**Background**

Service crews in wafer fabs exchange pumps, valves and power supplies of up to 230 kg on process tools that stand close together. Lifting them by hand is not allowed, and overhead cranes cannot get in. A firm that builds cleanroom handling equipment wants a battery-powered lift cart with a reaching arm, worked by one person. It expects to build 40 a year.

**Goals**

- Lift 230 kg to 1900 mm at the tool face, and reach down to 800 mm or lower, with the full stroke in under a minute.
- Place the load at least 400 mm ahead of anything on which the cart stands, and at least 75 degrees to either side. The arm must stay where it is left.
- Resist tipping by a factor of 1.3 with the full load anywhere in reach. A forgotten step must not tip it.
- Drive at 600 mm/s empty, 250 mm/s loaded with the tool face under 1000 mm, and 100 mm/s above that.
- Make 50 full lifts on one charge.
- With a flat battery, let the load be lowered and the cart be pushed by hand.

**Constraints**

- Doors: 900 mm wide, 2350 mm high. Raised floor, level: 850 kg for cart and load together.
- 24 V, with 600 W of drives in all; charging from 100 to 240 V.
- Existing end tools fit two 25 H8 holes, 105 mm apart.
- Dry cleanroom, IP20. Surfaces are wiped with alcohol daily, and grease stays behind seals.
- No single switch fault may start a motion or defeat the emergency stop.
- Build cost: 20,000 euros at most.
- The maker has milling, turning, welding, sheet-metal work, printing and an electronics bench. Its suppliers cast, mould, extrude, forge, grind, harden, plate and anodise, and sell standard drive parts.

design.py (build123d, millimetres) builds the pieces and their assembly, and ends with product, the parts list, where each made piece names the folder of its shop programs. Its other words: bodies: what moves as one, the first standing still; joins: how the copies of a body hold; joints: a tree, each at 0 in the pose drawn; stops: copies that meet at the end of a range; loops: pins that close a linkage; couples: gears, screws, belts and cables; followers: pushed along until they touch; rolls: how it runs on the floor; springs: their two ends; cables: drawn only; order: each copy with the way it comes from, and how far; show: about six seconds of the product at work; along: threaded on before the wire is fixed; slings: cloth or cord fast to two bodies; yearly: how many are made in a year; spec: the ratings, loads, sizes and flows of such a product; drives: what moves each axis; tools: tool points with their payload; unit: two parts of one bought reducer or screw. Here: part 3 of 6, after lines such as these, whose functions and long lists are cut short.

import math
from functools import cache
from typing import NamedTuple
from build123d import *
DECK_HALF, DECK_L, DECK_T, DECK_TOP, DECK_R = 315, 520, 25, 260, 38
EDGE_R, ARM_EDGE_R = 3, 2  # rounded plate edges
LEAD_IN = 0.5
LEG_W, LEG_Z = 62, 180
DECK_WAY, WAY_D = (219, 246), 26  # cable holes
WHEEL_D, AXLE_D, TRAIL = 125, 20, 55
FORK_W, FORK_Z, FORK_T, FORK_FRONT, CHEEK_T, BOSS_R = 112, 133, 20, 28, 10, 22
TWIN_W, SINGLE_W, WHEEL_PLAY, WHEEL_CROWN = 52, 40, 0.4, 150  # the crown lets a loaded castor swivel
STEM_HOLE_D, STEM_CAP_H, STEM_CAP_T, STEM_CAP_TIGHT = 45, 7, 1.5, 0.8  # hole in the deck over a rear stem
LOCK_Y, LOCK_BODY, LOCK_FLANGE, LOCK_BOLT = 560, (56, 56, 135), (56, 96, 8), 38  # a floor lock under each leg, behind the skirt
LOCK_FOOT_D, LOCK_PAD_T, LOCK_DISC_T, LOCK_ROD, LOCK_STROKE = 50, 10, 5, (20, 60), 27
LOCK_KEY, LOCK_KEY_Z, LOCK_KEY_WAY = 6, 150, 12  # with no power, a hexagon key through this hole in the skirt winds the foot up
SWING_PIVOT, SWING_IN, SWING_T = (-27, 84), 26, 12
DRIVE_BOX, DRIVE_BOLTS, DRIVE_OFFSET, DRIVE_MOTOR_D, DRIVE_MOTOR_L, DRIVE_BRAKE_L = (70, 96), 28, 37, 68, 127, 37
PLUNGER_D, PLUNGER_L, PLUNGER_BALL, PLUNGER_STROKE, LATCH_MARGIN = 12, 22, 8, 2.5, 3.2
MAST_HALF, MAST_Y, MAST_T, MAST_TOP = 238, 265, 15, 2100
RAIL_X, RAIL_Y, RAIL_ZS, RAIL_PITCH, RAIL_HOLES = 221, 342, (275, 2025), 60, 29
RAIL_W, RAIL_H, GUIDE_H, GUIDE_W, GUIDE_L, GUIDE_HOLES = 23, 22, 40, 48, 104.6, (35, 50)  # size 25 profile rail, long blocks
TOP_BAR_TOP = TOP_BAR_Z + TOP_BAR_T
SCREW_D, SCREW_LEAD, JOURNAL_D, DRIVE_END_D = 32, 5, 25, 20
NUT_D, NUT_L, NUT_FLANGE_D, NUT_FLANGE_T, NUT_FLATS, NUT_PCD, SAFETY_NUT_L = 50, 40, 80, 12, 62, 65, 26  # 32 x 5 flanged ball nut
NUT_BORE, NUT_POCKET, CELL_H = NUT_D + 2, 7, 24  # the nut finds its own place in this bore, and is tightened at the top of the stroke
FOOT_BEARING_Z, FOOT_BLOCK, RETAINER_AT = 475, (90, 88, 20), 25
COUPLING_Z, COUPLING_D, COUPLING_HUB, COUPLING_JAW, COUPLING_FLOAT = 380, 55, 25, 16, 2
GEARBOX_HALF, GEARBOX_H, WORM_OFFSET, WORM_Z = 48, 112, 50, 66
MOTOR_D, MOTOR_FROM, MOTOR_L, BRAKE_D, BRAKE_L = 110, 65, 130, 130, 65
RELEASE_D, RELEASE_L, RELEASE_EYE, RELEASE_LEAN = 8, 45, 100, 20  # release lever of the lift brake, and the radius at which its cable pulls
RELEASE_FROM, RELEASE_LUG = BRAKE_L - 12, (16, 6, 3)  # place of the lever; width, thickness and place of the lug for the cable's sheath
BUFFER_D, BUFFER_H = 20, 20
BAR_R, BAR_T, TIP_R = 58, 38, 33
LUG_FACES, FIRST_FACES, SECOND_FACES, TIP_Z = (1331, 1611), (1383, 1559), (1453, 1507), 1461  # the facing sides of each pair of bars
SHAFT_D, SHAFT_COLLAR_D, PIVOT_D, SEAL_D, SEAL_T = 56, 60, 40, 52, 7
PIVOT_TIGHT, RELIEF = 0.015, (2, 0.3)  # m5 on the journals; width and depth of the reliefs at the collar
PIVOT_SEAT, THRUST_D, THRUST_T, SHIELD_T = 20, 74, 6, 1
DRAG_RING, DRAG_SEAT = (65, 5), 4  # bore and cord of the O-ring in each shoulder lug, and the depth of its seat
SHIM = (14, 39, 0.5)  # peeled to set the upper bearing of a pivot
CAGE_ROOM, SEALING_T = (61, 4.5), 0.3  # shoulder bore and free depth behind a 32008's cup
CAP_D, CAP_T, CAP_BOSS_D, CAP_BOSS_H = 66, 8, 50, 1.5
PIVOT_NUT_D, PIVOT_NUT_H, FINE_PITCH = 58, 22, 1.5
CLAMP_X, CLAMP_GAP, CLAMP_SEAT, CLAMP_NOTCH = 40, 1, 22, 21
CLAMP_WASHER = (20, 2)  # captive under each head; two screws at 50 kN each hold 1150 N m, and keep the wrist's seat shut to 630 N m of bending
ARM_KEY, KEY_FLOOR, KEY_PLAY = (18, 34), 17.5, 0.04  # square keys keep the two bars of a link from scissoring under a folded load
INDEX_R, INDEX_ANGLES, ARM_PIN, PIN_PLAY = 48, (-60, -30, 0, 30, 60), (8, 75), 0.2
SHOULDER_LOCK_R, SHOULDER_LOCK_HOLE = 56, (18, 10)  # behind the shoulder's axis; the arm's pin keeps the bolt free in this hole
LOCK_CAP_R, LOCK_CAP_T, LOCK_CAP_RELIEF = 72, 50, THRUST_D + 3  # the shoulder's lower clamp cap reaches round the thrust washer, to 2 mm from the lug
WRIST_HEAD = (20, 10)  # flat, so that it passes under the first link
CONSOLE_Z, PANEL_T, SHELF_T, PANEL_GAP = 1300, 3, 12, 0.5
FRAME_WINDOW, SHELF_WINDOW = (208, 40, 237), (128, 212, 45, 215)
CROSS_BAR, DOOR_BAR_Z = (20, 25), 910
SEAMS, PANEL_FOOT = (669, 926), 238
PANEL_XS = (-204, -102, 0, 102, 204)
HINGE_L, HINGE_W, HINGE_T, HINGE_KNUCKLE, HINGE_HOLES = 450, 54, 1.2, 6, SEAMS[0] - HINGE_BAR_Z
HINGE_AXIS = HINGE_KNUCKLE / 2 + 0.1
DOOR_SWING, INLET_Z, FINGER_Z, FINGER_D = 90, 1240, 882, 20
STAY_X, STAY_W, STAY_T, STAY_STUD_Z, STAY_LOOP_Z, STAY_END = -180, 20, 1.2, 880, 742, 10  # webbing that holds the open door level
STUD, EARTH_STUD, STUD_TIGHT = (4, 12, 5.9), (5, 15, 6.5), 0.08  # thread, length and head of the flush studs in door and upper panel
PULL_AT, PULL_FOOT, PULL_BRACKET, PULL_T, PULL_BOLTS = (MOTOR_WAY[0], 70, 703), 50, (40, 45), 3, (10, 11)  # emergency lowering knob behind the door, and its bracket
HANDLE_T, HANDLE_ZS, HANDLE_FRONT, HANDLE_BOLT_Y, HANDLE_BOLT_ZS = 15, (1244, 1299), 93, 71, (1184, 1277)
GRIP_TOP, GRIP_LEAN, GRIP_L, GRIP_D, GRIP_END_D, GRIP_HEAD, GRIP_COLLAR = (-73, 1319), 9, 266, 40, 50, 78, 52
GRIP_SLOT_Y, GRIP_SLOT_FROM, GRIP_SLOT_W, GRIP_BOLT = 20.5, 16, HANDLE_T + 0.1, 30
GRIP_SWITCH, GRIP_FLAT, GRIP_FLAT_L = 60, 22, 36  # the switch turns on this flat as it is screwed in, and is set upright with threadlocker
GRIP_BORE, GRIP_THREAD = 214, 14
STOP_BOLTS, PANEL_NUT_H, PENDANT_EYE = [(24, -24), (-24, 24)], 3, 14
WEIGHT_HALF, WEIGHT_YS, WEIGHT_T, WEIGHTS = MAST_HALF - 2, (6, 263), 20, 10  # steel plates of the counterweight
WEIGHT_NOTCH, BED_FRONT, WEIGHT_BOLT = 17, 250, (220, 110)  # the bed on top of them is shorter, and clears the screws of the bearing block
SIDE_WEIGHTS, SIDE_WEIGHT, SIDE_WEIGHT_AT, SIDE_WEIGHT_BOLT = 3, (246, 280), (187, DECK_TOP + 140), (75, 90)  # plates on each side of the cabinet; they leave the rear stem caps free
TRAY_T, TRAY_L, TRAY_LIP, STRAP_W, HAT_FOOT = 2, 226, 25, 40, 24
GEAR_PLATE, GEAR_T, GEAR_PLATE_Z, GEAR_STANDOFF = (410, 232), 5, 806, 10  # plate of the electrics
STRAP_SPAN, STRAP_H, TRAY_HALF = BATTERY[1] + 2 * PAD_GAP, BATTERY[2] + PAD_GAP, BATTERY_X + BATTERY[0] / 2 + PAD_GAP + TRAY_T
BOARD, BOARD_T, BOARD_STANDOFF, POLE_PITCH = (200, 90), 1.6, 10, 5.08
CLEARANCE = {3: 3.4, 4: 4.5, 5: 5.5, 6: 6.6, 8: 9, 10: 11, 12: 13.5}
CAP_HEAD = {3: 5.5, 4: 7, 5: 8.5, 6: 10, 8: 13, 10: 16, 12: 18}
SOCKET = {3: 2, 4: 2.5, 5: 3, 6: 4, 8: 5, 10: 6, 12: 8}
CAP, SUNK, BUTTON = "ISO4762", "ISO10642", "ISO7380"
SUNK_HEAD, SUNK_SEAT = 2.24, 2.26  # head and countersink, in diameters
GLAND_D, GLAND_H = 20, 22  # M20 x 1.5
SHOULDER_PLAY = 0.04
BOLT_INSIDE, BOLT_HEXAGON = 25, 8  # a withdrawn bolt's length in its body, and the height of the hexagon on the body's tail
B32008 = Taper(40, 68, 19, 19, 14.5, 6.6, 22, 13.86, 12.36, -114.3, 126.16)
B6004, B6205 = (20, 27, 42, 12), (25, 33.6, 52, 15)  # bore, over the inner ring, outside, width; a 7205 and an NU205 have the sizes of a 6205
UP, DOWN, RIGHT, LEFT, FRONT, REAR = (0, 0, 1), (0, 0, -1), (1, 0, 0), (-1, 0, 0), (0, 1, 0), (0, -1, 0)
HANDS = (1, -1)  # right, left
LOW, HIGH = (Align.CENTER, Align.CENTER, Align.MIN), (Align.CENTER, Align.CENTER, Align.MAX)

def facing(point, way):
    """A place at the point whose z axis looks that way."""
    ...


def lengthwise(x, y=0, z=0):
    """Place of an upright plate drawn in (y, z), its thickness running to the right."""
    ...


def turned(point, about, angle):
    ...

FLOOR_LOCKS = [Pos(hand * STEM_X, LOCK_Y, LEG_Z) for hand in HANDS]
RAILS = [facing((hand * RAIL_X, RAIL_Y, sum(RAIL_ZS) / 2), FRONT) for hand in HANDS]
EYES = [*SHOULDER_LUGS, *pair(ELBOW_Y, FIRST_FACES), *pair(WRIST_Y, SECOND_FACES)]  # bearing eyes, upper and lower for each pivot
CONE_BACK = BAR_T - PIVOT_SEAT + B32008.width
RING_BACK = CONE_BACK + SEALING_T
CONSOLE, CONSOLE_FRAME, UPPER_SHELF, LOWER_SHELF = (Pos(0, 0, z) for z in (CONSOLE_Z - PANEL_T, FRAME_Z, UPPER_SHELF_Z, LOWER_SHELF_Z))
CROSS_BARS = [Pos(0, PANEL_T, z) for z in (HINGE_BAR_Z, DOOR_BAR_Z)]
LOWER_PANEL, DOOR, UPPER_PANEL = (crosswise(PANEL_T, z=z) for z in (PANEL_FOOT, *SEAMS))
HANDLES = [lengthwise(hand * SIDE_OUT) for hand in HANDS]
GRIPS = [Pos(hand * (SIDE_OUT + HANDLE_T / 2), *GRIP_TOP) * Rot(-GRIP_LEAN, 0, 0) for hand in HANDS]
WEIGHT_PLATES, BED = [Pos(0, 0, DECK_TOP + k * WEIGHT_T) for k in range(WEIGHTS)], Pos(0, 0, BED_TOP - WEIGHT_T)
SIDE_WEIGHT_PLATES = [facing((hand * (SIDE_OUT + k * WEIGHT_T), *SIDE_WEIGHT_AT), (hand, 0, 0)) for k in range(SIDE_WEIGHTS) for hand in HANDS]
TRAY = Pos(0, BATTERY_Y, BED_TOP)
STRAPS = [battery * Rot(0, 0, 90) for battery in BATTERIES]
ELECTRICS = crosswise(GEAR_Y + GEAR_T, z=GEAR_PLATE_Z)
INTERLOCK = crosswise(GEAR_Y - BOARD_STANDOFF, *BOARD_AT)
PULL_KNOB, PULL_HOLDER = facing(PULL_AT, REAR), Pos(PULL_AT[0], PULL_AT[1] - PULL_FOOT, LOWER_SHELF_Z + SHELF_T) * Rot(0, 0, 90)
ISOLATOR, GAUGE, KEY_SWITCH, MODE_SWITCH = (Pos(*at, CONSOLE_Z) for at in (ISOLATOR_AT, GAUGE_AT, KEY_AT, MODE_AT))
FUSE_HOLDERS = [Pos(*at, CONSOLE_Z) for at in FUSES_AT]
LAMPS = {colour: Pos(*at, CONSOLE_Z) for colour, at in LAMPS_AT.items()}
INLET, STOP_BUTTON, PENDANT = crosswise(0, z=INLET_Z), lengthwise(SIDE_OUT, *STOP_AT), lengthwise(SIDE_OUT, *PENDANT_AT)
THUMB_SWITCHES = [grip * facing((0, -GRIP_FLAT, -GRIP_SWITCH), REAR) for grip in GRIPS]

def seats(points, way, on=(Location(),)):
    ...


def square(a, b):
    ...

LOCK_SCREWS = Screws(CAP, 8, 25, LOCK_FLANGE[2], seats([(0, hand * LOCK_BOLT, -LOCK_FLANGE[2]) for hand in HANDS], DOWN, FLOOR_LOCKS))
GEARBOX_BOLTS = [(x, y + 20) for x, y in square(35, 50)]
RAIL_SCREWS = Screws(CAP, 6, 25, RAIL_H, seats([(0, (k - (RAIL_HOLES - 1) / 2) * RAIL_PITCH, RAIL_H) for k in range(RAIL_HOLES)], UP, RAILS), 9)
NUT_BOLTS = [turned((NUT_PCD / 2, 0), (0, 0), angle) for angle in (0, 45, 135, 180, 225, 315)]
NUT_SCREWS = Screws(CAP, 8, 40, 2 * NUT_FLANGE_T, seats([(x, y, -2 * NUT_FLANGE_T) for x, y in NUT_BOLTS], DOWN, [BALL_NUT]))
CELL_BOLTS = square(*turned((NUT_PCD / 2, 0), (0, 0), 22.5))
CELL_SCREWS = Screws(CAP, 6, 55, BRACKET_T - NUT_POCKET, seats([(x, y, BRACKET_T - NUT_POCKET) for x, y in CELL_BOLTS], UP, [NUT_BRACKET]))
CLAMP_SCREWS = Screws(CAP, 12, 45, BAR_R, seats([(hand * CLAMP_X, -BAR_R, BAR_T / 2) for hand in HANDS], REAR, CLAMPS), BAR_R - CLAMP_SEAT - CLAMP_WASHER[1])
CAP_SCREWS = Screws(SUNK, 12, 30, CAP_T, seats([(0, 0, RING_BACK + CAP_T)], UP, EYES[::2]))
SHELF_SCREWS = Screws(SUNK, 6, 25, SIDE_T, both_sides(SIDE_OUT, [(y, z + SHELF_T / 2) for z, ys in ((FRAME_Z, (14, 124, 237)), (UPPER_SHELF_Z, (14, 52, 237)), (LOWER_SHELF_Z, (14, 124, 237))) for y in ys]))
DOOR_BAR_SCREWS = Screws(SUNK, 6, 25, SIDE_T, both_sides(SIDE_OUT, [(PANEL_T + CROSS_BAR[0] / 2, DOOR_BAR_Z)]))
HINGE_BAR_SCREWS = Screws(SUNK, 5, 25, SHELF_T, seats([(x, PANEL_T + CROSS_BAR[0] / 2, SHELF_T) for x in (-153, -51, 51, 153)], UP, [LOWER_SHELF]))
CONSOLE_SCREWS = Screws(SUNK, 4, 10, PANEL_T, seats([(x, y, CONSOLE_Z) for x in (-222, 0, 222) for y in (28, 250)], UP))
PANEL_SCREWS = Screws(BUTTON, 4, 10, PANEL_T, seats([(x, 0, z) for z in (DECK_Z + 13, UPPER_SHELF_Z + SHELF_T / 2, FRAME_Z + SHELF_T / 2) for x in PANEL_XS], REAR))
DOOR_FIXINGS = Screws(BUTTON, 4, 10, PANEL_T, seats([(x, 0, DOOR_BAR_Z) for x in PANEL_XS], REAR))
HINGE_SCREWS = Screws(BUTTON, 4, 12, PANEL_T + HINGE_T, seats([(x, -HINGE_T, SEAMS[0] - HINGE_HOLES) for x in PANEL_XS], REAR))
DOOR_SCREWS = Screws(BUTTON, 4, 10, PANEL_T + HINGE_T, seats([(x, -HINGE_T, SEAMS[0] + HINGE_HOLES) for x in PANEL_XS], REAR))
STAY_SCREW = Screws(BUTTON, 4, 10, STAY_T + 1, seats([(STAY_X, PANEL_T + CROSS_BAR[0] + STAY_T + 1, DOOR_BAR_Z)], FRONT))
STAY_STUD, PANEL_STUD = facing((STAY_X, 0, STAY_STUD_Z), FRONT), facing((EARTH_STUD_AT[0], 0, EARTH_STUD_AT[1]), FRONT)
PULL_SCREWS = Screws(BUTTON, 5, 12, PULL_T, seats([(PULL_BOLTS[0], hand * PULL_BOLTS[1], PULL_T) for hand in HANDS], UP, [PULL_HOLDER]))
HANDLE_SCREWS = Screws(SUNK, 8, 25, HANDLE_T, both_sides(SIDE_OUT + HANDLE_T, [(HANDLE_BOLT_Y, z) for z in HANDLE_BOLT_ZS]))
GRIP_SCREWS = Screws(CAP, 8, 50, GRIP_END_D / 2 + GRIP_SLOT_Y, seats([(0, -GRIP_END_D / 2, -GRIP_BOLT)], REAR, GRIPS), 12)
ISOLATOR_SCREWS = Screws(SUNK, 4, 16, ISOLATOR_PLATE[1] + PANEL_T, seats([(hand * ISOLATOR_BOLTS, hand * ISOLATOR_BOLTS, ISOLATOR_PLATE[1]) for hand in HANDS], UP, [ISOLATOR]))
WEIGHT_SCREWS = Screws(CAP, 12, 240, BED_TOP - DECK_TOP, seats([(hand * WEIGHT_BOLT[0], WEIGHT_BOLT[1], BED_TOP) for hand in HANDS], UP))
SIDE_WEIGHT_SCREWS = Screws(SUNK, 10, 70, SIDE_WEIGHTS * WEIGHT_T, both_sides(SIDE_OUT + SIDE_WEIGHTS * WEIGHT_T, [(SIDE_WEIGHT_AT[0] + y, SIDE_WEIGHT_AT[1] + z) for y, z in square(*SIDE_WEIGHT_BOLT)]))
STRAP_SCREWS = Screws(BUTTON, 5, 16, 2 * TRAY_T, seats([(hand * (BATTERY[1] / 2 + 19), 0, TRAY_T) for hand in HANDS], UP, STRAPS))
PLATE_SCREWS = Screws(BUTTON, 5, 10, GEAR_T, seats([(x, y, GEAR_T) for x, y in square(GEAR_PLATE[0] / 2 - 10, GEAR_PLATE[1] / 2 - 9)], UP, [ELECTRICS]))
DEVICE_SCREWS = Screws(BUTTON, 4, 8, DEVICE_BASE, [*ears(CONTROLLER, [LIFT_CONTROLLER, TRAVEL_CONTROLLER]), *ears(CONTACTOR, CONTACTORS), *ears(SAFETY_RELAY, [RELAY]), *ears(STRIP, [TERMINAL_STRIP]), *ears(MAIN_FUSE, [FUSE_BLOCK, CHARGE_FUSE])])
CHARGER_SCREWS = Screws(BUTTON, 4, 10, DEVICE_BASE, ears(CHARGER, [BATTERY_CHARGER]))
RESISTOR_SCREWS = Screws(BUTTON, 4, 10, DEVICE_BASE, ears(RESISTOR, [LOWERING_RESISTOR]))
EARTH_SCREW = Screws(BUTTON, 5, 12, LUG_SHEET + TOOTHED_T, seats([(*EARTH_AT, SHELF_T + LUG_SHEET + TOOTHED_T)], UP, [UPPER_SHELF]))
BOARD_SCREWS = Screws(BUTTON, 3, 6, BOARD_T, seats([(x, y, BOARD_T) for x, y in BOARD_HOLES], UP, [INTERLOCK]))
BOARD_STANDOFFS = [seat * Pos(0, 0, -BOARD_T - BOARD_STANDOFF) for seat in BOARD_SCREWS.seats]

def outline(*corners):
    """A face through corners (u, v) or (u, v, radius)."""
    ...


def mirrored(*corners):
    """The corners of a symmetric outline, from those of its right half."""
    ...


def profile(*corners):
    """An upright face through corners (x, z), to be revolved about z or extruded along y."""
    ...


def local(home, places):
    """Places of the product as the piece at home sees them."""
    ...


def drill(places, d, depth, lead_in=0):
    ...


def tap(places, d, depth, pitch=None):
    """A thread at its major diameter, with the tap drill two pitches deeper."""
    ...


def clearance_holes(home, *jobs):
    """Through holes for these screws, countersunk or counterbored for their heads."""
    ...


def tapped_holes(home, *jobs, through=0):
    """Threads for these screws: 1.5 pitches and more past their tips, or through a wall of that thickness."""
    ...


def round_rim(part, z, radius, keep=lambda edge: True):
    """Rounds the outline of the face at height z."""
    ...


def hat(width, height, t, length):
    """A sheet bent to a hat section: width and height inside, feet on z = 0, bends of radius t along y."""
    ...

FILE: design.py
def make_lock_cap():
    """The shoulder's lower clamp cap. The lock's bolt rides on its face through the whole swing, and finds the hole only with the first link straight ahead."""
    screws = seats([(hand * CLAMP_X, -LOCK_CAP_R, BAR_T / 2) for hand in HANDS], REAR)
    with BuildPart() as cap:
        with BuildSketch():
            Circle(LOCK_CAP_R)
            split(bisect_by=Plane.XZ.offset(CLAMP_GAP), keep=Keep.TOP)
        extrude(amount=LOCK_CAP_T)
        round_rim(cap, 0, ARM_EDGE_R, lambda edge: edge.geom_type == GeomType.CIRCLE)
        drill([Pos(0, 0, LOCK_CAP_T)], LOCK_CAP_RELIEF, LOCK_CAP_T - BAR_T)
        Cylinder(SHAFT_D / 2, BAR_T, align=LOW, mode=Mode.SUBTRACT)
        drill(screws, CLEARANCE[CLAMP_SCREWS.d], LOCK_CAP_R)
        drill(screws, CLAMP_NOTCH, LOCK_CAP_R - CLAMP_SEAT)
        drill([Pos(0, -SHOULDER_LOCK_R, LOCK_CAP_T)], *SHOULDER_LOCK_HOLE, LEAD_IN)
    return cap.part


PIVOT_THREAD = (-RING_BACK - SHIELD_T - PIVOT_NUT_H, -CONE_BACK - 4)  # M40 x 1.5 at the foot of each shaft


def journals(outer):
    """The two ground lengths of a pivot shaft."""
    span = outer[1] - outer[0]
    return (-RING_BACK, THRUST_T), (span - THRUST_T, span + RING_BACK - SHIM[2])


def key_heights(outer, inner):
    """Middles of the keys: they start at the collar, so that their seats end at least 3 mm short of the thrust shoulders."""
    return inner[0] - ARM_KEY[1] / 2 - outer[0], inner[1] + ARM_KEY[1] / 2 - outer[0]


def collar_faces(outer, inner):
    """The collar spaces the bars of the inner link, or lies under the tip link."""
    return (inner[0] - outer[0], inner[1] - outer[0]) if inner else (THRUST_T, TIP_Z - outer[0])


def pivot_shaft(outer, inner=None):
    """Spans the faces of the outer link. Origin on the lower outer face."""
    body, journal, screw, c = SHAFT_D / 2, (PIVOT_D + PIVOT_TIGHT) / 2, PIVOT_D / 2, LEAD_IN
    (foot, relief), ((bottom, low), (high, top)), root = PIVOT_THREAD, journals(outer), screw - 1.2
    side, (under, over) = [(body, RELIEF[0]), (body - RELIEF[1], RELIEF[0]), (body - RELIEF[1], 0), (SHAFT_COLLAR_D / 2, 0)], collar_faces(outer, inner)
    below = [(body - c, low), (body, low + c), *[(r, under - z) for r, z in side]] if inner else [(SHAFT_COLLAR_D / 2, under)]
    with BuildPart() as shaft:
        revolve(profile((0, foot), (root, foot), (screw, foot + 1.2), (screw, relief), (root, relief), (root, bottom), (journal, bottom), (journal, low), *below, *[(r, over + z) for r, z in reversed(side)],
                        (body, high - c), (body - c, high), (journal, high), (journal, top - 1), (journal - 1, top), (0, top)), Axis.Z)
        tap([Pos(0, 0, top)], CAP_SCREWS.d, 25)
        for z in key_heights(outer, inner) if inner else ():
            with BuildSketch(Plane.XZ.offset(-KEY_FLOOR)), Locations((0, z)):
                SlotCenterToCenter(ARM_KEY[1], ARM_KEY[0], rotation=90)
            extrude(amount=-ARM_KEY[0], mode=Mode.SUBTRACT)
    return shaft.part


def make_shoulder_shaft():
    return pivot_shaft(LUG_FACES, FIRST_FACES)


def make_elbow_shaft():
    return pivot_shaft(FIRST_FACES, SECOND_FACES)


def make_wrist_shaft():
    return pivot_shaft(SECOND_FACES)


def make_pivot_cap():
    with BuildPart() as cap:
        revolve(profile((0, 0), (CAP_BOSS_D / 2, 0), (CAP_BOSS_D / 2, CAP_BOSS_H), (CAP_D / 2, CAP_BOSS_H), (CAP_D / 2, CAP_T - 1.5), (CAP_D / 2 - 1.5, CAP_T), (0, CAP_T)), Axis.Z)
        clearance_holes(EYES[0] * Pos(0, 0, RING_BACK), CAP_SCREWS)
    return cap.part


def ring(inside, outside, height):
    with BuildPart(mode=Mode.PRIVATE) as part:
        Cylinder(outside / 2, height, align=LOW)
        Cylinder(inside / 2, height, align=LOW, mode=Mode.SUBTRACT)
    return part.part


THRUST_BORE = PIVOT_D + 1


def make_thrust_washer():
    """Greased bronze on a hardened shoulder. At elbow and wrist the bearings are set against it; at 3 kN a pair drags with 20 N m, and keeps an unpinned arm from drifting."""
    return ring(THRUST_BORE, THRUST_D, THRUST_T)


def make_shield_washer():
    return ring(PIVOT_D + 0.3, B32008.outside - 1, SHIELD_T)


# ---------------------------------------------------------------- pieces: cabinet and handles
def shelf_outline(gap=0):
    return outline(*mirrored((MAST_HALF - gap, PANEL_T), (MAST_HALF - gap, MAST_Y)))


def open_frame(home, tapped, *passing):
    half, rear, front = FRAME_WINDOW
    with BuildPart(mode=Mode.PRIVATE) as frame:
        extrude(shelf_outline(), SHELF_T, dir=UP)
        extrude(outline(*mirrored((half, rear, 8), (half, front, 8))), SHELF_T, dir=UP, mode=Mode.SUBTRACT)
        tapped_holes(home, SHELF_SCREWS, PANEL_SCREWS)
        tapped_holes(home, tapped, through=SHELF_T)
        clearance_holes(home, *passing)
    return frame.part


def make_console_frame():
    return open_frame(CONSOLE_FRAME, CONSOLE_SCREWS)


def make_lower_shelf():
    return open_frame(LOWER_SHELF, PULL_SCREWS, HINGE_BAR_SCREWS)


def make_upper_shelf():
    near, far, rear, front = SHELF_WINDOW
    with BuildPart() as shelf:
        extrude(shelf_outline(), SHELF_T, dir=UP)
        for hand in HANDS:  # cable ways
            extrude(outline((hand * near, rear, 15), (hand * far, rear, 15), (hand * far, front, 15), (hand * near, front, 15)), SHELF_T, dir=UP, mode=Mode.SUBTRACT)
        tapped_holes(UPPER_SHELF, SHELF_SCREWS, PANEL_SCREWS)
        tapped_holes(UPPER_SHELF, CHARGER_SCREWS, RESISTOR_SCREWS, EARTH_SCREW, through=SHELF_T)
    return shelf.part


def cross_bar(home, *jobs):
    with BuildPart() as bar:
        Box(2 * MAST_HALF, *CROSS_BAR, align=(Align.CENTER, Align.MIN, Align.CENTER))
        tapped_holes(home, *jobs)
    return bar.part


def make_hinge_bar():
    return cross_bar(CROSS_BARS[0], HINGE_SCREWS, HINGE_BAR_SCREWS)


def make_door_bar():
    return cross_bar(CROSS_BARS[1], DOOR_FIXINGS, DOOR_BAR_SCREWS, STAY_SCREW)


def make_console_panel():
    half = MAST_HALF - PANEL_GAP
    with BuildPart() as panel:
        extrude(outline(*mirrored((half, 0), (half, MAST_Y - PANEL_GAP))), PANEL_T, dir=UP)
        for d, places in ((52.3, [GAUGE]), (22.3, [KEY_SWITCH]), (16.2, FUSE_HOLDERS), (12.2, [MODE_SWITCH, ISOLATOR]), (8.2, LAMPS.values())):
            drill(local(CONSOLE, places), d, PANEL_T)
        drill(local(CONSOLE, ISOLATOR_SCREWS.seats), CLEARANCE[ISOLATOR_SCREWS.d], ISOLATOR_SCREWS.grip)
        clearance_holes(CONSOLE, CONSOLE_SCREWS)
    return panel.part


def rear_panel(start, end):
    half = MAST_HALF - PANEL_GAP
    return outline(*mirrored((half, start), (half, end)))


def make_lower_panel():
    with BuildPart() as panel:
        extrude(rear_panel(0, SEAMS[0] - PANEL_FOOT - 2 * PANEL_GAP), PANEL_T, dir=UP)
        clearance_holes(LOWER_PANEL, PANEL_SCREWS, HINGE_SCREWS)
    return panel.part


def stud_hole(home, place, d, length, head):
    drill(local(home, [place * Rot(180, 0, 0)]), d, PANEL_T, (head - d) / 2)


def make_door():
    with BuildPart() as door:
        extrude(rear_panel(2 * PANEL_GAP, SEAMS[1] - SEAMS[0] - 2 * PANEL_GAP), PANEL_T, dir=UP)
        drill([Pos(0, FINGER_Z - SEAMS[0], PANEL_T)], FINGER_D, PANEL_T)
        stud_hole(DOOR, STAY_STUD, *STUD)
        clearance_holes(DOOR, DOOR_FIXINGS, DOOR_SCREWS)
    return door.part


def make_upper_panel():
    """Bare round its earth stud: that spot is masked for anodising."""
    with BuildPart() as panel:
        extrude(rear_panel(2 * PANEL_GAP, CONSOLE_Z - PANEL_T - SEAMS[1]), PANEL_T, dir=UP)
        drill(local(UPPER_PANEL, [INLET]), 24.2, PANEL_T)
        stud_hole(UPPER_PANEL, PANEL_STUD, *EARTH_STUD)
        clearance_holes(UPPER_PANEL, PANEL_SCREWS)
    return panel.part


def make_pull_bracket():
    """An angle with its foot along x."""
    (width, height), t, back = PULL_BRACKET, PULL_T, PULL_FOOT + PULL_T
    with BuildPart() as bracket:
        extrude(profile((0, 0), (back, 0, 2 * t), (back, height), (PULL_FOOT, height), (PULL_FOOT, t, t), (0, t)), width / 2, both=True)
        drill(local(PULL_HOLDER, [PULL_KNOB]), PULL_BARREL.d + 0.2, t)
        clearance_holes(PULL_HOLDER, PULL_SCREWS)
    return bracket.part


def weight_outline(front):
    """Notched round the cable holes of the deck."""
    x, y = (at - WEIGHT_NOTCH for at in DECK_WAY)
    return outline(*mirrored((WEIGHT_HALF, WEIGHT_YS[0], 5), (WEIGHT_HALF, y, 5), (x, y, 10), (x, front, 5)))


def make_counterweight_plate():
    with BuildPart() as plate:
        extrude(weight_outline(WEIGHT_YS[1]), WEIGHT_T, dir=UP)
        clearance_holes(WEIGHT_PLATES[0], WEIGHT_SCREWS)
    return plate.part


def make_side_weight():
    """All six are alike; only the outermost on each side needs its countersinks."""
    with BuildPart() as plate:
        with BuildSketch():
            RectangleRounded(*SIDE_WEIGHT, 5)
        extrude(amount=WEIGHT_T)
        clearance_holes(SIDE_WEIGHT_PLATES[-2], SIDE_WEIGHT_SCREWS)
    return plate.part


def make_battery_bed():
    """The top plate of the counterweight."""
    with BuildPart() as bed:
        extrude(weight_outline(BED_FRONT), WEIGHT_T, dir=UP)
        clearance_holes(BED, WEIGHT_SCREWS)
        tapped_holes(BED, STRAP_SCREWS)
    return bed.part


def make_battery_tray():
    half, t = TRAY_HALF, TRAY_T
    with BuildPart() as tray:
        extrude(profile(*mirrored((half, 0, 2 * t), (half, TRAY_LIP), (half - t, TRAY_LIP), (half - t, t, t))), TRAY_L / 2, both=True)
        clearance_holes(TRAY, STRAP_SCREWS)
    return tray.part


def make_battery_strap():
    with BuildPart() as strap:
        add(hat(STRAP_SPAN, STRAP_H, TRAY_T, STRAP_W))
        clearance_holes(STRAPS[0], STRAP_SCREWS)
    return strap.part


def make_electrics_plate():
    with BuildPart() as plate:
        with BuildSketch():
            RectangleRounded(*GEAR_PLATE, 5)
        extrude(amount=GEAR_T)
        clearance_holes(ELECTRICS, PLATE_SCREWS)
        tapped_holes(ELECTRICS, DEVICE_SCREWS)
        tap(local(ELECTRICS, BOARD_STANDOFFS), 3, GEAR_T)
    return plate.part


def make_interlock_board():
    with BuildPart() as board:
        Box(*BOARD, BOARD_T, align=LOW)
        drill(local(INTERLOCK, BOARD_SCREWS.seats), 3.2, BOARD_T)
    return board.part


@cache
def make_right_handle_bracket():
    low, high = HANDLE_ZS
    lean = math.radians(GRIP_LEAN)
    end = [(GRIP_TOP[0] + GRIP_SLOT_Y / math.cos(lean) + (z - GRIP_TOP[1]) * math.tan(lean), z) for z in (low, high)]
    lobe = HANDLE_BOLT_ZS[0] - BOSS_R
    with BuildPart() as bracket:
        extrude(outline(*end, (HANDLE_FRONT, high, 20), (HANDLE_FRONT, lobe, BOSS_R), (52, lobe, 20), (12, low, 12)), HANDLE_T, dir=UP)
        round_rim(bracket, HANDLE_T, ARM_EDGE_R, lambda edge: edge.center().X > end[1][0] + 1)
        clearance_holes(HANDLES[0], HANDLE_SCREWS)
        tapped_holes(HANDLES[0], GRIP_SCREWS)
    return bracket.part


def make_left_handle_bracket():
    return mirror(make_right_handle_bracket(), Plane.XY)


GRIP_PROFILE = [(GRIP_END_D / 2 - 2, 0), (GRIP_END_D / 2, -2), (GRIP_END_D / 2, 1 - GRIP_HEAD), (GRIP_D / 2, -GRIP_HEAD - 4), (GRIP_D / 2, GRIP_COLLAR + 4 - GRIP_L),
                (GRIP_END_D / 2, GRIP_COLLAR - 1 - GRIP_L), (GRIP_END_D / 2, 2 - GRIP_L), (GRIP_END_D / 2 - 2, -GRIP_L)]


def make_grip():
    """Origin at its top. The bracket sits in the slot at +y; the lead runs down the bore from the thumb switch."""
    with BuildPart() as grip:
        revolve(profile((0, 0), *GRIP_PROFILE, (0, -GRIP_L)), Axis.Z)
        foot = seats([(0, 0, -GRIP_L)], DOWN)
        drill(foot, GLAND_D - FINE_PITCH, GRIP_BORE)
        drill(foot, GLAND_D, GRIP_THREAD)  # M20 x 1.5
        with BuildSketch(Plane.XZ.offset(-GRIP_SLOT_Y)):
            with Locations((0, -GRIP_SLOT_FROM - GRIP_HEAD / 2)):
                SlotCenterToCenter(GRIP_HEAD, GRIP_SLOT_W, rotation=90)
        extrude(amount=-GRIP_END_D, mode=Mode.SUBTRACT)
        with Locations(facing((0, -GRIP_FLAT, -GRIP_SWITCH), REAR)):
            Box(GRIP_END_D, GRIP_FLAT_L, GRIP_END_D, align=LOW, mode=Mode.SUBTRACT)
        drill(local(GRIPS[0], THUMB_SWITCHES[:1]), 12, GRIP_FLAT)  # M12 x 1
        clearance_holes(GRIPS[0], GRIP_SCREWS)
    return grip.part


# ---------------------------------------------------------------- bought: fasteners and bearings
def hexagon(across_flats, z):
    corner = across_flats / math.sqrt(3)
    return Plane.XY.offset(z) * outline(*[turned((corner, 0), (0, 0), 60 * k) for k in range(6)])


@cache
def make_screw(kind, d, length):
    r, tip = d / 2, 0.1 * d
    if kind == SUNK:
        top, head = 0, [(r, r - SUNK_HEAD * r), (SUNK_HEAD * r, 0)]
    elif kind == CAP:
        top, rim = d, CAP_HEAD[d] / 2
        head = [(r, 0), (rim, 0), (rim, top - tip), (rim - tip, top)]
    else:
        top, rim = 0.55 * d, 0.95 * d if d < 6 else 0.875 * d
        head = [(r, 0), (rim, 0), (rim, 0.1 * d), (0.78 * rim, 0.38 * d, 0.6 * d), (0.45 * rim, top)]
    with BuildPart() as screw:
        revolve(profile((0, -length), (r - tip, -length), (r, tip - length), *head, (0, top)), Axis.Z)
        extrude(hexagon(SOCKET[d] * (1.3 if kind == CAP else 1), top), (0.55 if kind == CAP else 0.42) * d, dir=DOWN, mode=Mode.SUBTRACT)
    return screw.part


def make_clamp_screw():
    # its captive washer is drawn as one with it
    with BuildPart() as screw:
        add(make_screw(CLAMP_SCREWS.kind, CLAMP_SCREWS.d, CLAMP_SCREWS.length))
        Cylinder(CLAMP_WASHER[0] / 2, CLAMP_WASHER[1], align=HIGH)
    return screw.part


def fitted(job):
    return [seat * Pos(0, 0, -job.sunk) * make_screw(job.kind, job.d, job.length) for seat in job.seats]


def each(places, piece, then=Location()):
    return [place * then * piece for place in places]


def turned_part(*corners):
    with BuildPart() as part:
        revolve(profile(*corners), Axis.Z)
    return part.part


def make_dowel(d, length):
    r, c = d / 2, d / 10
    return turned_part((0, 0), (r - c, 0), (r, c), (r, length - c), (r - c, length), (0, length))


def make_panel_nut(barrel):
    with BuildPart() as nut:
        extrude(hexagon(barrel.d + 2 + barrel.d // 8, 0), PANEL_NUT_H, dir=DOWN)
        Cylinder(barrel.d / 2, PANEL_NUT_H, align=HIGH, mode=Mode.SUBTRACT)
    return nut.part


def make_large_washer():
    return ring(8.4, 24, 2)


def make_standoff(d, across_flats, height, stud):
    with BuildPart() as standoff:
        extrude(hexagon(across_flats, 0), height, dir=UP)
        Cylinder(d / 2, stud, align=HIGH)
        drill([Pos(0, 0, height)], d, height - 3)
    return standoff.part


def make_bush(bore, outside, length, flange):
    """Flanged plain bush; the flange lies on z = 0, the sleeve below."""
    return turned_part((bore / 2, 1), (flange / 2, 1), (flange / 2, 0), (outside / 2, 0), (outside / 2, 1 - length), (bore / 2, 1 - length))


def make_shoulder_screw(size):
    """The shoulder bears on z = 0, with the thread below it."""
    shank, screw, head, top = (size.d - SHOULDER_PLAY) / 2, size.thread / 2, size.head / 2, size.length + size.head_height
    with BuildPart() as part:
        revolve(profile((0, top), (head - 0.8, top), (head, top - 0.8), (head, size.length), (shank, size.length), (shank, 0), (screw, 0), (screw, 0.8 - size.thread_length),
                        (screw - 0.8, -size.thread_length), (0, -size.thread_length)), Axis.Z)
        extrude(hexagon(size.d / 2, top), 0.55 * size.head_height, dir=DOWN, mode=Mode.SUBTRACT)
    return part.part


def make_door_nut():
    with BuildPart() as nut:
        extrude(hexagon(7, 0), 3.2, dir=UP)
        Cylinder(3.3, 5, align=LOW)  # collar of the nylon insert
        Cylinder(DOOR_SCREWS.d / 2, 5, align=LOW, mode=Mode.SUBTRACT)
    return nut.part


def make_earth_nut():
    with BuildPart() as nut:
        extrude(hexagon(8, 0), 4.7, dir=UP)
        Cylinder(3.75, 6.2, align=LOW)  # collar of the nylon insert
        Cylinder(EARTH_STUD[0] / 2, 6.2, align=LOW, mode=Mode.SUBTRACT)
    return nut.part


def make_stud(d, length, head_d):
    """Its head is pressed flush into the panel's outer face, on z = 0."""
    r, head, ribs = d / 2, head_d / 2, (d + STUD_TIGHT) / 2
    return turned_part((0, 0), (head, 0), (ribs, head - ribs), (ribs, PANEL_T - 0.5), (r, PANEL_T - 0.5), (r, length - 0.4), (r - 0.4, length), (0, length))


def make_stay_washer():
    return ring(4.3, 12, 1)

def make_door_stay():
    """Hangs in a loop between door and door bar."""
    near, far = PANEL_T, PANEL_T + CROSS_BAR[0] + STAY_T
    r, tops = (far - near) / 2, (STAY_STUD_Z + STAY_END, DOOR_BAR_Z + STAY_END)
    with BuildPart() as stay:
        with BuildSketch(Plane.YZ):
            with BuildLine():
                Polyline((near, STAY_LOOP_Z), (near, tops[0]), (near + STAY_T, tops[0]), (near + STAY_T, STAY_LOOP_Z))
                Polyline((far, STAY_LOOP_Z), (far, tops[1]), (far - STAY_T, tops[1]), (far - STAY_T, STAY_LOOP_Z))
                for radius in (r, r - STAY_T):
                    CenterArc((near + r, STAY_LOOP_Z), radius, 180, 180)
            make_face()
        extrude(amount=STAY_W / 2, both=True)
        drill(seats([(0, near + STAY_T, STAY_STUD_Z), (0, far, DOOR_BAR_Z)], FRONT), CLEARANCE[STAY_SCREW.d], STAY_T)
    return stay.part


def make_arm_key():
    with BuildPart() as key:
        Box(ARM_KEY[0], ARM_KEY[0], ARM_KEY[1], align=(Align.CENTER, Align.MIN, Align.CENTER))
        chamfer(key.edges().filter_by(Axis.Z), 0.4)
    return key.part


def make_key(width, height, length):
    with BuildPart() as key:
        with BuildSketch():
            SlotOverall(length, width)
        extrude(amount=height)
        chamfer(key.edges().filter_by(Plane.XY), 0.3)
    return key.part


def keyed(floor, z):
    """Place of a key on a shaft along z."""
    return Pos(floor, 0, z) * Rot(0, 90, 0)


def key_seat(width, length, floor, z):
    with BuildSketch(mode=Mode.PRIVATE) as seat:
        SlotOverall(length, width)
    extrude(keyed(floor, z) * seat.sketch, width, dir=RIGHT, mode=Mode.SUBTRACT)


def keyed_bore(d, width, reach, length):
    Cylinder(d / 2, 2 * length, mode=Mode.SUBTRACT)
    Box(reach, width, 2 * length, align=(Align.MIN, Align.CENTER, Align.CENTER), mode=Mode.SUBTRACT)


def make_inner_ring(size):
    return ring(size[0], size[1], size[3])


def make_outer_ring(size):
    return ring(size[1] + 0.1, size[2], size[3])


def make_cup(b):
    """Outer ring of a taper roller bearing, its back on z = 0."""
    slope = math.tan(math.radians(b.angle))
    return turned_part((0.06 - b.apex * slope, 0), (b.outside / 2, 0, 1), (b.outside / 2, b.cup_width), (0.06 + (b.cup_width - b.apex) * slope, b.cup_width))


def make_cone(b):
    """Its inner ring with rollers, its back on z = width."""
    half = math.radians(b.angle - b.lean)
    slope, long = math.tan(math.radians(b.lean) - half), 0.68 * b.cone_width
    low, high = b.width - 0.87 * b.cone_width, b.width - 0.19 * b.cone_width
    r_low, r_high = (low - b.apex) * slope + 0.05, (high - b.apex) * slope + 0.05
    with BuildPart() as cone:
        revolve(profile((b.bore / 2, b.width - b.cone_width), (r_low + 0.12 * b.roller, b.width - b.cone_width), (r_low + 0.12 * b.roller, low), (r_low, low), (r_high, high),
                        (r_high + 0.35 * b.roller, high), (r_high + 0.35 * b.roller, b.width), (b.bore / 2, b.width, 1)), Axis.Z)
        with Locations(*[Rot(0, 0, 360 * k / b.rollers) * Pos(0, 0, b.apex) * Rot(0, b.lean, 0) * Pos(0, 0, b.reach) for k in range(b.rollers)]):
            Cone((b.reach - long / 2) * math.tan(half), (b.reach + long / 2) * math.tan(half), long)
    return cone.part


def make_lip_seal():
    r, outside = PIVOT_D / 2, SEAL_D / 2
    return turned_part((r + 1, 0), (outside, 0), (outside, SEAL_T), (outside - 1.5, SEAL_T), (outside - 1.5, 1.5), (r + 2.5, 1.5), (r + 2, 6), (r, 5))


def make_drag_ring():
    with BuildPart() as o_ring:
        Torus(sum(DRAG_RING) / 2, DRAG_RING[1] / 2)
    return o_ring.part


def make_stem_cap(d):
    """Closes the bore over a castor's bearings; its top lies on z = 0."""
    r = (d + STEM_CAP_TIGHT) / 2
    return turned_part((0, 0), (r, 0, 0.5), (r, -STEM_CAP_H), (r - STEM_CAP_T, -STEM_CAP_H), (r - STEM_CAP_T, -STEM_CAP_T), (0, -STEM_CAP_T))


def make_sealing_ring(b):
    """Clamped to the back of a taper roller bearing's cone; its lip runs on the face of the cup."""
    bore, rim, lip = b.bore / 2 + 0.1, b.outside / 2 - 0.5, b.cup_width - b.width
    return turned_part((bore, 0), (rim - SEALING_T, 0), (rim - SEALING_T, lip), (rim, lip), (rim, SEALING_T), (bore, SEALING_T))


def make_lock_nut(d, outside, height, nose, slotted=0.6):
    """Self-locking, and slotted over that share of its height; it bears with its nose on z = 0."""
    with BuildPart() as nut:
        revolve(profile((d / 2, 0), (nose / 2, 0), (nose / 2, 1), (outside / 2, 2), (outside / 2, height - 1), (outside / 2 - 1, height), (d / 2, height)), Axis.Z)
        with Locations((0, 0, height)), PolarLocations(outside / 2, 4):
            Box(5, 6, slotted * height, align=HIGH, mode=Mode.SUBTRACT)
    return nut.part


def make_circlip():
    """DIN 471, 25 x 1.2."""
    inner, width, lug, lug_width, gap = 11.95, 3, 4.4, 4, 4.2
    across = (gap + lug_width) / 2
    with BuildPart() as clip:
        with BuildSketch() as flat:
            with Locations((0, 0.2 * width)):
                Circle(inner + 0.8 * width)
            with Locations(*[(hand * across, -0.6 * inner) for hand in HANDS]):
                Rectangle(lug_width, inner + lug, align=(Align.CENTER, Align.MAX))
            Circle(inner + lug, mode=Mode.INTERSECT)
            Circle(inner, mode=Mode.SUBTRACT)
            Rectangle(gap, inner + 2 * lug, align=(Align.CENTER, Align.MAX), mode=Mode.SUBTRACT)
            fillet(flat.vertices(), 0.15 * width)
            with Locations(*[(hand * across, -math.sqrt((inner + lug - 2) ** 2 - across**2)) for hand in HANDS]):
                Circle(1, mode=Mode.SUBTRACT)  # for the pliers
        extrude(amount=1.2)
    return clip.part


def make_lock_pin(d, length, neck):
    """Drop-in pin, kept in by its weight; its shoulder rests on z = 0."""
    r = d / 2
    return turned_part((0, -length), (r - 1, -length), (r, 1.5 - length), (r, 0), (0.9 * d, 0), (0.9 * d, neck), (0, neck))


def make_wrist_pin():
    (d, length), (head, height) = ARM_PIN, WRIST_HEAD
    r, rim = d / 2, head / 2
    return turned_part((0, -length), (r - 1, -length), (r, 1.5 - length), (r, 0), (0.9 * d, 0), (0.9 * d, height - 4), (rim, height - 4), (rim, height, 1.5), (0, height))


def make_pin_knob(d, neck):
    return turned_part((0, neck), (d, neck), (0.9 * d, neck + 1.5 * d), (1.3 * d, neck + 2 * d), (1.3 * d, neck + 2.6 * d, 2), (0, neck + 2.6 * d))


def make_buffer():
    return turned_part((0, -10), (3, -10), (3, 0), (BUFFER_D / 2, 0), (BUFFER_D / 2, BUFFER_H, 2), (0, BUFFER_H))


def make_wheel(width, hub):
    # its roller cage is drawn as one with the hub
    r, w = WHEEL_D / 2, width / 2
    shoulder = r - WHEEL_CROWN + math.sqrt(WHEEL_CROWN**2 - w**2)
    with BuildPart() as wheel:
        with BuildSketch(Plane.XZ) as section:
            with BuildLine():
                ThreePointArc((shoulder, -w), (r, 0), (shoulder, w))
                Polyline((shoulder, w), (18, w), (18, hub / 2), (AXLE_D / 2, hub / 2), (AXLE_D / 2, -hub / 2), (18, -hub / 2), (18, -w), (shoulder, -w))
            make_face()
            fillet(section.vertices().group_by(Axis.X)[-1], 5)
        revolve(axis=Axis.Z)
    return wheel.part


def make_plunger_body():
    """Its mouth lies on z = 0."""
    with BuildPart() as body:
        Cylinder(PLUNGER_D / 2, PLUNGER_L, align=HIGH)
        chamfer(body.edges().filter_by(GeomType.CIRCLE), 1)
        Cylinder(PLUNGER_BALL / 2 + 0.03, 0.6 * PLUNGER_L, align=HIGH, mode=Mode.SUBTRACT)
        with Locations((0, 0, -PLUNGER_L)):
            Box(PLUNGER_D, 2, 2.5, align=LOW, mode=Mode.SUBTRACT)
    return body.part


def make_plunger_pin():
    """The ball: it holds the pedal up by the hole in the link, and springs out over the link's edge when the pedal is down, so that no jolt throws it back over its dead centre."""
    with BuildPart() as ball:
        with Locations((0, 0, PLUNGER_STROKE - PLUNGER_BALL / 2)):
            Sphere(PLUNGER_BALL / 2)
    return ball.part


def make_floor_lock_body():
    """Hangs under a leg, which lies on z = 0. Its motor drives the plunger down through a spring."""
    with BuildPart() as body:
        Box(*LOCK_BODY, align=HIGH)
        Box(*LOCK_FLANGE, align=HIGH)
        fillet(body.edges().filter_by(Axis.Z), 4)
        drill(seats([(0, 0, -LOCK_BODY[2])], DOWN), LOCK_ROD[0] + 0.1, LOCK_ROD[1])
        clearance_holes(FLOOR_LOCKS[0], LOCK_SCREWS)
        extrude(lengthwise(0, z=LOCK_KEY_Z - LEG_Z) * hexagon(LOCK_KEY, 0), LOCK_BODY[0], both=True, mode=Mode.SUBTRACT)  # for the key, from either side
    return body.part


def make_floor_lock_plunger():
    """Origin under its pad."""
    foot, rod, disc = LOCK_FOOT_D / 2, LOCK_ROD[0] / 2, LOCK_PAD_T + LOCK_DISC_T
    return turned_part((0, LOCK_PAD_T), (foot, LOCK_PAD_T), (foot, disc, 2), (rod, disc), (rod, disc + LOCK_ROD[1]), (0, disc + LOCK_ROD[1]))


def make_floor_lock_pad():
    return turned_part((0, 0), (LOCK_FOOT_D / 2, 0, 2), (LOCK_FOOT_D / 2, LOCK_PAD_T), (0, LOCK_PAD_T))


def make_bolt_body(bolt):
    """It bears on z = 0, with its nose below, and goes in with threadlocker; the lead leaves through the hexagon on its tail."""
    nose, r, tail = bolt.thread / 2, bolt.body / 2, bolt.length - BOLT_HEXAGON
    with BuildPart() as body:
        revolve(profile((0, -bolt.nose), (nose - LEAD_IN, -bolt.nose), (nose, LEAD_IN - bolt.nose), (nose, 0), (r, 0), (r, tail, 2), (0, tail)), Axis.Z)
        extrude(hexagon(bolt.flats, tail), BOLT_HEXAGON, dir=UP)
        drill(seats([(0, 0, -bolt.nose)], DOWN), bolt.d + 0.1, bolt.nose + BOLT_INSIDE)
    return body.part


def make_bolt_plunger(bolt):
    """Withdrawn; it shoots toward -z."""
    r = bolt.d / 2
    return turned_part((0, -bolt.reach), (r - LEAD_IN, -bolt.reach), (r, LEAD_IN - bolt.reach), (r, BOLT_INSIDE), (0, BOLT_INSIDE))


def make_hinge_leaf(hand):
    """One leaf of the piano hinge: the pin along x, the leaf toward +y or -y; the lower leaf holds the pin."""
    r, knuckles = HINGE_KNUCKLE / 2, 15
    pitch = HINGE_L / knuckles
    with BuildPart() as leaf:
        with Locations((0, hand * (HINGE_W / 2 + r + 0.2) / 2)):
            Box(HINGE_L, HINGE_W / 2 - r - 0.2, HINGE_T, align=LOW)
        with Locations(*[((k - (knuckles - 1) / 2) * pitch, 0, 0) for k in range(knuckles) if k % 2 == (hand > 0)]):
            with Locations((0, hand * r)):
                Box(pitch - 0.4, 1.6 * r, HINGE_T, align=LOW)
            with Locations((0, 0, HINGE_AXIS)):
                Cylinder(r, pitch - 0.4, rotation=(0, 90, 0))
        with Locations((0, 0, HINGE_AXIS)):
            Cylinder(1.5 if hand < 0 else 1.55, HINGE_L - 1, rotation=(0, 90, 0), mode=Mode.ADD if hand < 0 else Mode.SUBTRACT)
        spare = [(a + b) / 2 for a, b in zip(PANEL_XS, PANEL_XS[1:])]
        drill([Pos(x, hand * HINGE_HOLES, HINGE_T) for x in (*PANEL_XS, *spare)], CLEARANCE[4], HINGE_T)
    return leaf.part


def make_grommet():
    r, flange, lip, bore = FINGER_D / 2, 12.5, 10.8, 7.5
    return turned_part((bore, 2, 0.4), (flange, 2, 0.8), (flange, 0, 0.8), (r, 0), (r, -PANEL_T), (lip, -PANEL_T), (r - 0.5, -PANEL_T - 2), (bore, -PANEL_T - 2, 0.4))


# ---------------------------------------------------------------- bought: lift drive
def rail_section(play=0):
    w, waist, h = RAIL_W / 2 + play, 8.3 + play, RAIL_H
    return profile(*mirrored((w, 0), (w, 0.45 * h), (waist, 0.58 * h), (waist, 0.68 * h), (w, 0.8 * h), (w, 0.95 * h + play), (w - 1, h + play)))


def make_rail():
    with BuildPart() as rail:
        extrude(rail_section(), (RAIL_ZS[1] - RAIL_ZS[0]) / 2, both=True)
        clearance_holes(RAILS[0], RAIL_SCREWS._replace(seats=RAIL_SCREWS.seats[:RAIL_HOLES]))
    return rail.part


def make_guide_block():
    with BuildPart() as block:
        with Locations((0, 0, 5.5)):
            Box(GUIDE_W, GUIDE_L - 26, GUIDE_H - 5.5, align=LOW)
            Box(GUIDE_W - 1.5, GUIDE_L, GUIDE_H - 7.5, align=LOW)  # end caps with seals
        extrude(rail_section(0.15), GUIDE_L, both=True, mode=Mode.SUBTRACT)
        drill([Pos(x, y, GUIDE_H) for x, y in square(GUIDE_HOLES[0] / 2, GUIDE_HOLES[1] / 2)], 6, 8)
    return block.part


SCREW_FOOT = COUPLING_Z + COUPLING_HUB + COUPLING_JAW + COUPLING_FLOAT
SCREW_THREAD = (FOOT_BEARING_Z + B6205[3], TOP_BAR_TOP - 2 * B6205[3])
SCREW_TOP = TOP_BAR_TOP + 18


def make_ball_screw():
    """Origin on the floor under it."""
    # the ball groove is drawn as a plain cylinder
    end, journal, thread = DRIVE_END_D / 2, JOURNAL_D / 2, SCREW_D / 2
    hub, groove = SCREW_FOOT + COUPLING_HUB, FOOT_BEARING_Z - 1.3
    with BuildPart() as screw:
        revolve(profile((0, SCREW_FOOT), (end, SCREW_FOOT), (end, hub), (journal, hub), (journal, groove), (11.95, groove), (11.95, FOOT_BEARING_Z), (journal, FOOT_BEARING_Z), (journal, SCREW_THREAD[0]),
                        (thread, SCREW_THREAD[0]), (thread, SCREW_THREAD[1]), (journal, SCREW_THREAD[1]), (journal, SCREW_TOP - 1), (journal - 1, SCREW_TOP), (0, SCREW_TOP)), Axis.Z)
        key_seat(6, 20, end - 3.5, SCREW_FOOT + COUPLING_HUB / 2)
    return screw.part


def flanged_nut(body_d, length):
    """The flange lies under z = 0; the body reaches up, or down if its length is negative."""
    with BuildPart() as nut:
        Cylinder(NUT_FLANGE_D / 2, NUT_FLANGE_T, align=HIGH)
        Box(NUT_FLANGE_D, NUT_FLATS, NUT_FLANGE_T, align=HIGH, mode=Mode.INTERSECT)
        Cylinder(body_d / 2, abs(length), align=LOW if length > 0 else HIGH)
        Cylinder(SCREW_D / 2 + 0.2, 4 * abs(length), mode=Mode.SUBTRACT)
        drill([Pos(x, y) for x, y in NUT_BOLTS], CLEARANCE[8], NUT_FLANGE_T)
    return nut.part


def make_ball_nut():
    return flanged_nut(NUT_D - 0.02, NUT_L)


def make_safety_nut():
    return flanged_nut(NUT_D - 4, -SAFETY_NUT_L)


def make_load_cell():
    """Lies between the ball nut's flange and the bracket, its top on z = 0."""
    with BuildPart() as cell:
        Cylinder(NUT_FLANGE_D / 2, CELL_H, align=HIGH)
        Cylinder(NUT_BORE / 2, CELL_H, align=HIGH, mode=Mode.SUBTRACT)
        drill([Pos(x, y) for x, y in CELL_BOLTS], CELL_SCREWS.d, 14)
        drill(seats([(x, y, -CELL_H) for x, y in NUT_BOLTS], DOWN), NUT_SCREWS.d, 18)
    return cell.part


def jaws(z, first, step, spread, inside):
    """Sectors of the coupling, standing on z."""
    for angle in range(first, first + 360, step):
        sector = outline(*[turned((r, 0), (0, 0), angle + a) for r, a in ((inside, -spread), (COUPLING_D / 2, -spread), (COUPLING_D / 2, spread), (inside, spread))])
        extrude(Plane.XY.offset(z) * sector, COUPLING_JAW - 1, dir=UP)


def make_coupling_hub(bore, key, reach, first_jaw):
    with BuildPart() as hub:
        Cylinder(COUPLING_D / 2, COUPLING_HUB, align=LOW)
        keyed_bore(bore, key, reach, COUPLING_HUB)
        jaws(COUPLING_HUB, first_jaw, 120, 15, 17)
    return hub.part


def make_coupling_spider():
    with BuildPart() as spider:
        Cylinder(16, COUPLING_JAW, align=LOW)
        jaws(0.5, 30, 60, 15, 15)
        Cylinder(13, COUPLING_JAW, align=LOW, mode=Mode.SUBTRACT)
    return spider.part


WORM = facing((0, WORM_OFFSET, WORM_Z), LEFT)  # the motor's axis in the lift gearbox
RELEASE = WORM * Pos(0, 0, MOTOR_FROM + MOTOR_L) * Rot(0, 0, -90 - RELEASE_LEAN)  # on the brake's foot, x along its lever
MOTOR_BOX_TOP = (-MOTOR_FROM - MOTOR_L / 2, WORM_OFFSET - MOTOR_D / 2 - 6, WORM_Z + 22)


def make_lift_gearbox():
    with BuildPart() as case:
        extrude(outline(*mirrored((GEARBOX_HALF, -GEARBOX_HALF, 8), (GEARBOX_HALF, WORM_OFFSET + 34, 8))), 22, dir=UP)
        extrude(outline(*mirrored((GEARBOX_HALF, -GEARBOX_HALF, 25), (GEARBOX_HALF, WORM_OFFSET, 8))), GEARBOX_H - 6, dir=UP)
        Cylinder(36, GEARBOX_H, align=LOW)
        with Locations(WORM):
            Cylinder(36, 2 * MOTOR_FROM - 12)
            with Locations((0, 0, MOTOR_FROM)):
                Cylinder(MOTOR_D / 2, 10, align=HIGH)
        drill([Pos(0, 0, GEARBOX_H)], 30.2, GEARBOX_H - 25)
        drill(seats([(x, y, 0) for x, y in GEARBOX_BOLTS], DOWN), 8, 18)
    return case.part


def make_lift_motor():
    with BuildPart() as motor:
        with Locations(WORM * Pos(0, 0, MOTOR_FROM)):
            Cylinder(MOTOR_D / 2, 14, align=LOW)
            Cylinder(MOTOR_D / 2 - 3, MOTOR_L, align=LOW)
        with Locations(MOTOR_BOX_TOP):
            Box(50, 28, 44, align=HIGH)  # terminal box
    return motor.part


def make_lift_brake():
    """A Bowden cable from the knob in the cabinet pulls its lever toward the lug; with no power the load then sinks at 10 mm/s against the lowering resistor."""
    # the lever is drawn as one with the brake
    r, (width, t, start) = BRAKE_D / 2, RELEASE_LUG
    with BuildPart() as brake:
        with Locations(RELEASE):
            add(turned_part((0, 0), (r, 0), (r, BRAKE_L, 6), (0, BRAKE_L)))
        with Locations(RELEASE * facing((r - 1, 0, RELEASE_FROM), RIGHT)):
            Cylinder(RELEASE_D / 2, RELEASE_L, align=LOW)
        with Locations(RELEASE * Pos(r - 1, 0, start)):
            Box(RELEASE_L, width, t, align=(Align.MIN, Align.CENTER, Align.MIN))
        drill([RELEASE * Pos(RELEASE_EYE, 0, start + t)], 2.5, t)
    return brake.part


def make_pull_knob():
    """It springs back when it is let go; its shoulder lies on z = 0."""
    # knob and threaded sleeve are drawn as one
    r, depth = PULL_BARREL.d / 2, PULL_BARREL.depth
    return turned_part((0, -depth), (r, -depth), (r, 0), (8, 0), (8, 4), (4, 4), (4, 22), (15, 26, 2), (15, 35, 4), (0, 35))


def make_lift_output():
    hub = COUPLING_Z - DECK_TOP
    with BuildPart() as shaft:
        revolve(profile((0, 25.1), (15, 25.1), (15, hub), (JOURNAL_D / 2, hub), (JOURNAL_D / 2, hub + COUPLING_HUB), (0, hub + COUPLING_HUB)), Axis.Z)
        key_seat(8, 20, JOURNAL_D / 2 - 4, hub + COUPLING_HUB / 2)
    return shaft.part


# ---------------------------------------------------------------- bought: travel drive; z is the wheel's axle, x runs forward
TRAVEL_WORM = facing((DRIVE_BOX[1] / 2, DRIVE_OFFSET, DRIVE_BOX[0] / 2), RIGHT)


def make_travel_gearbox():
    half = DRIVE_BOX[1] / 2
    with BuildPart() as case:
        extrude(outline(*mirrored((half, -half, 20), (half, DRIVE_OFFSET + DRIVE_MOTOR_D / 2 + 1, 8))), DRIVE_BOX[0], dir=UP)
        drill(seats([(0, 0, 0)], DOWN), 25.2, DRIVE_BOX[0] - 10)
        drill(seats([(x, y, 0) for x, y in square(DRIVE_BOLTS, DRIVE_BOLTS)], DOWN), 6, 16)
    return case.part


def make_travel_motor():
    with BuildPart() as motor:
        with Locations(TRAVEL_WORM):
            Cylinder(DRIVE_MOTOR_D / 2, 12, align=LOW)
            Cylinder(DRIVE_MOTOR_D / 2 - 2, DRIVE_MOTOR_L, align=LOW)
    return motor.part


def make_travel_brake():
    r = DRIVE_MOTOR_D / 2
    with BuildPart() as brake:
        with Locations(TRAVEL_WORM * Pos(0, 0, DRIVE_MOTOR_L)):
            add(turned_part((0, 0), (r, 0), (r, DRIVE_BRAKE_L, 4), (0, DRIVE_BRAKE_L)))
    return brake.part


DRIVE_MIDDLE = -SWING_IN - SWING_T
DRIVE_SHOULDER, DRIVE_TIP = DRIVE_MIDDLE + SWING_IN - 1, 2 * DRIVE_MIDDLE + 0.2
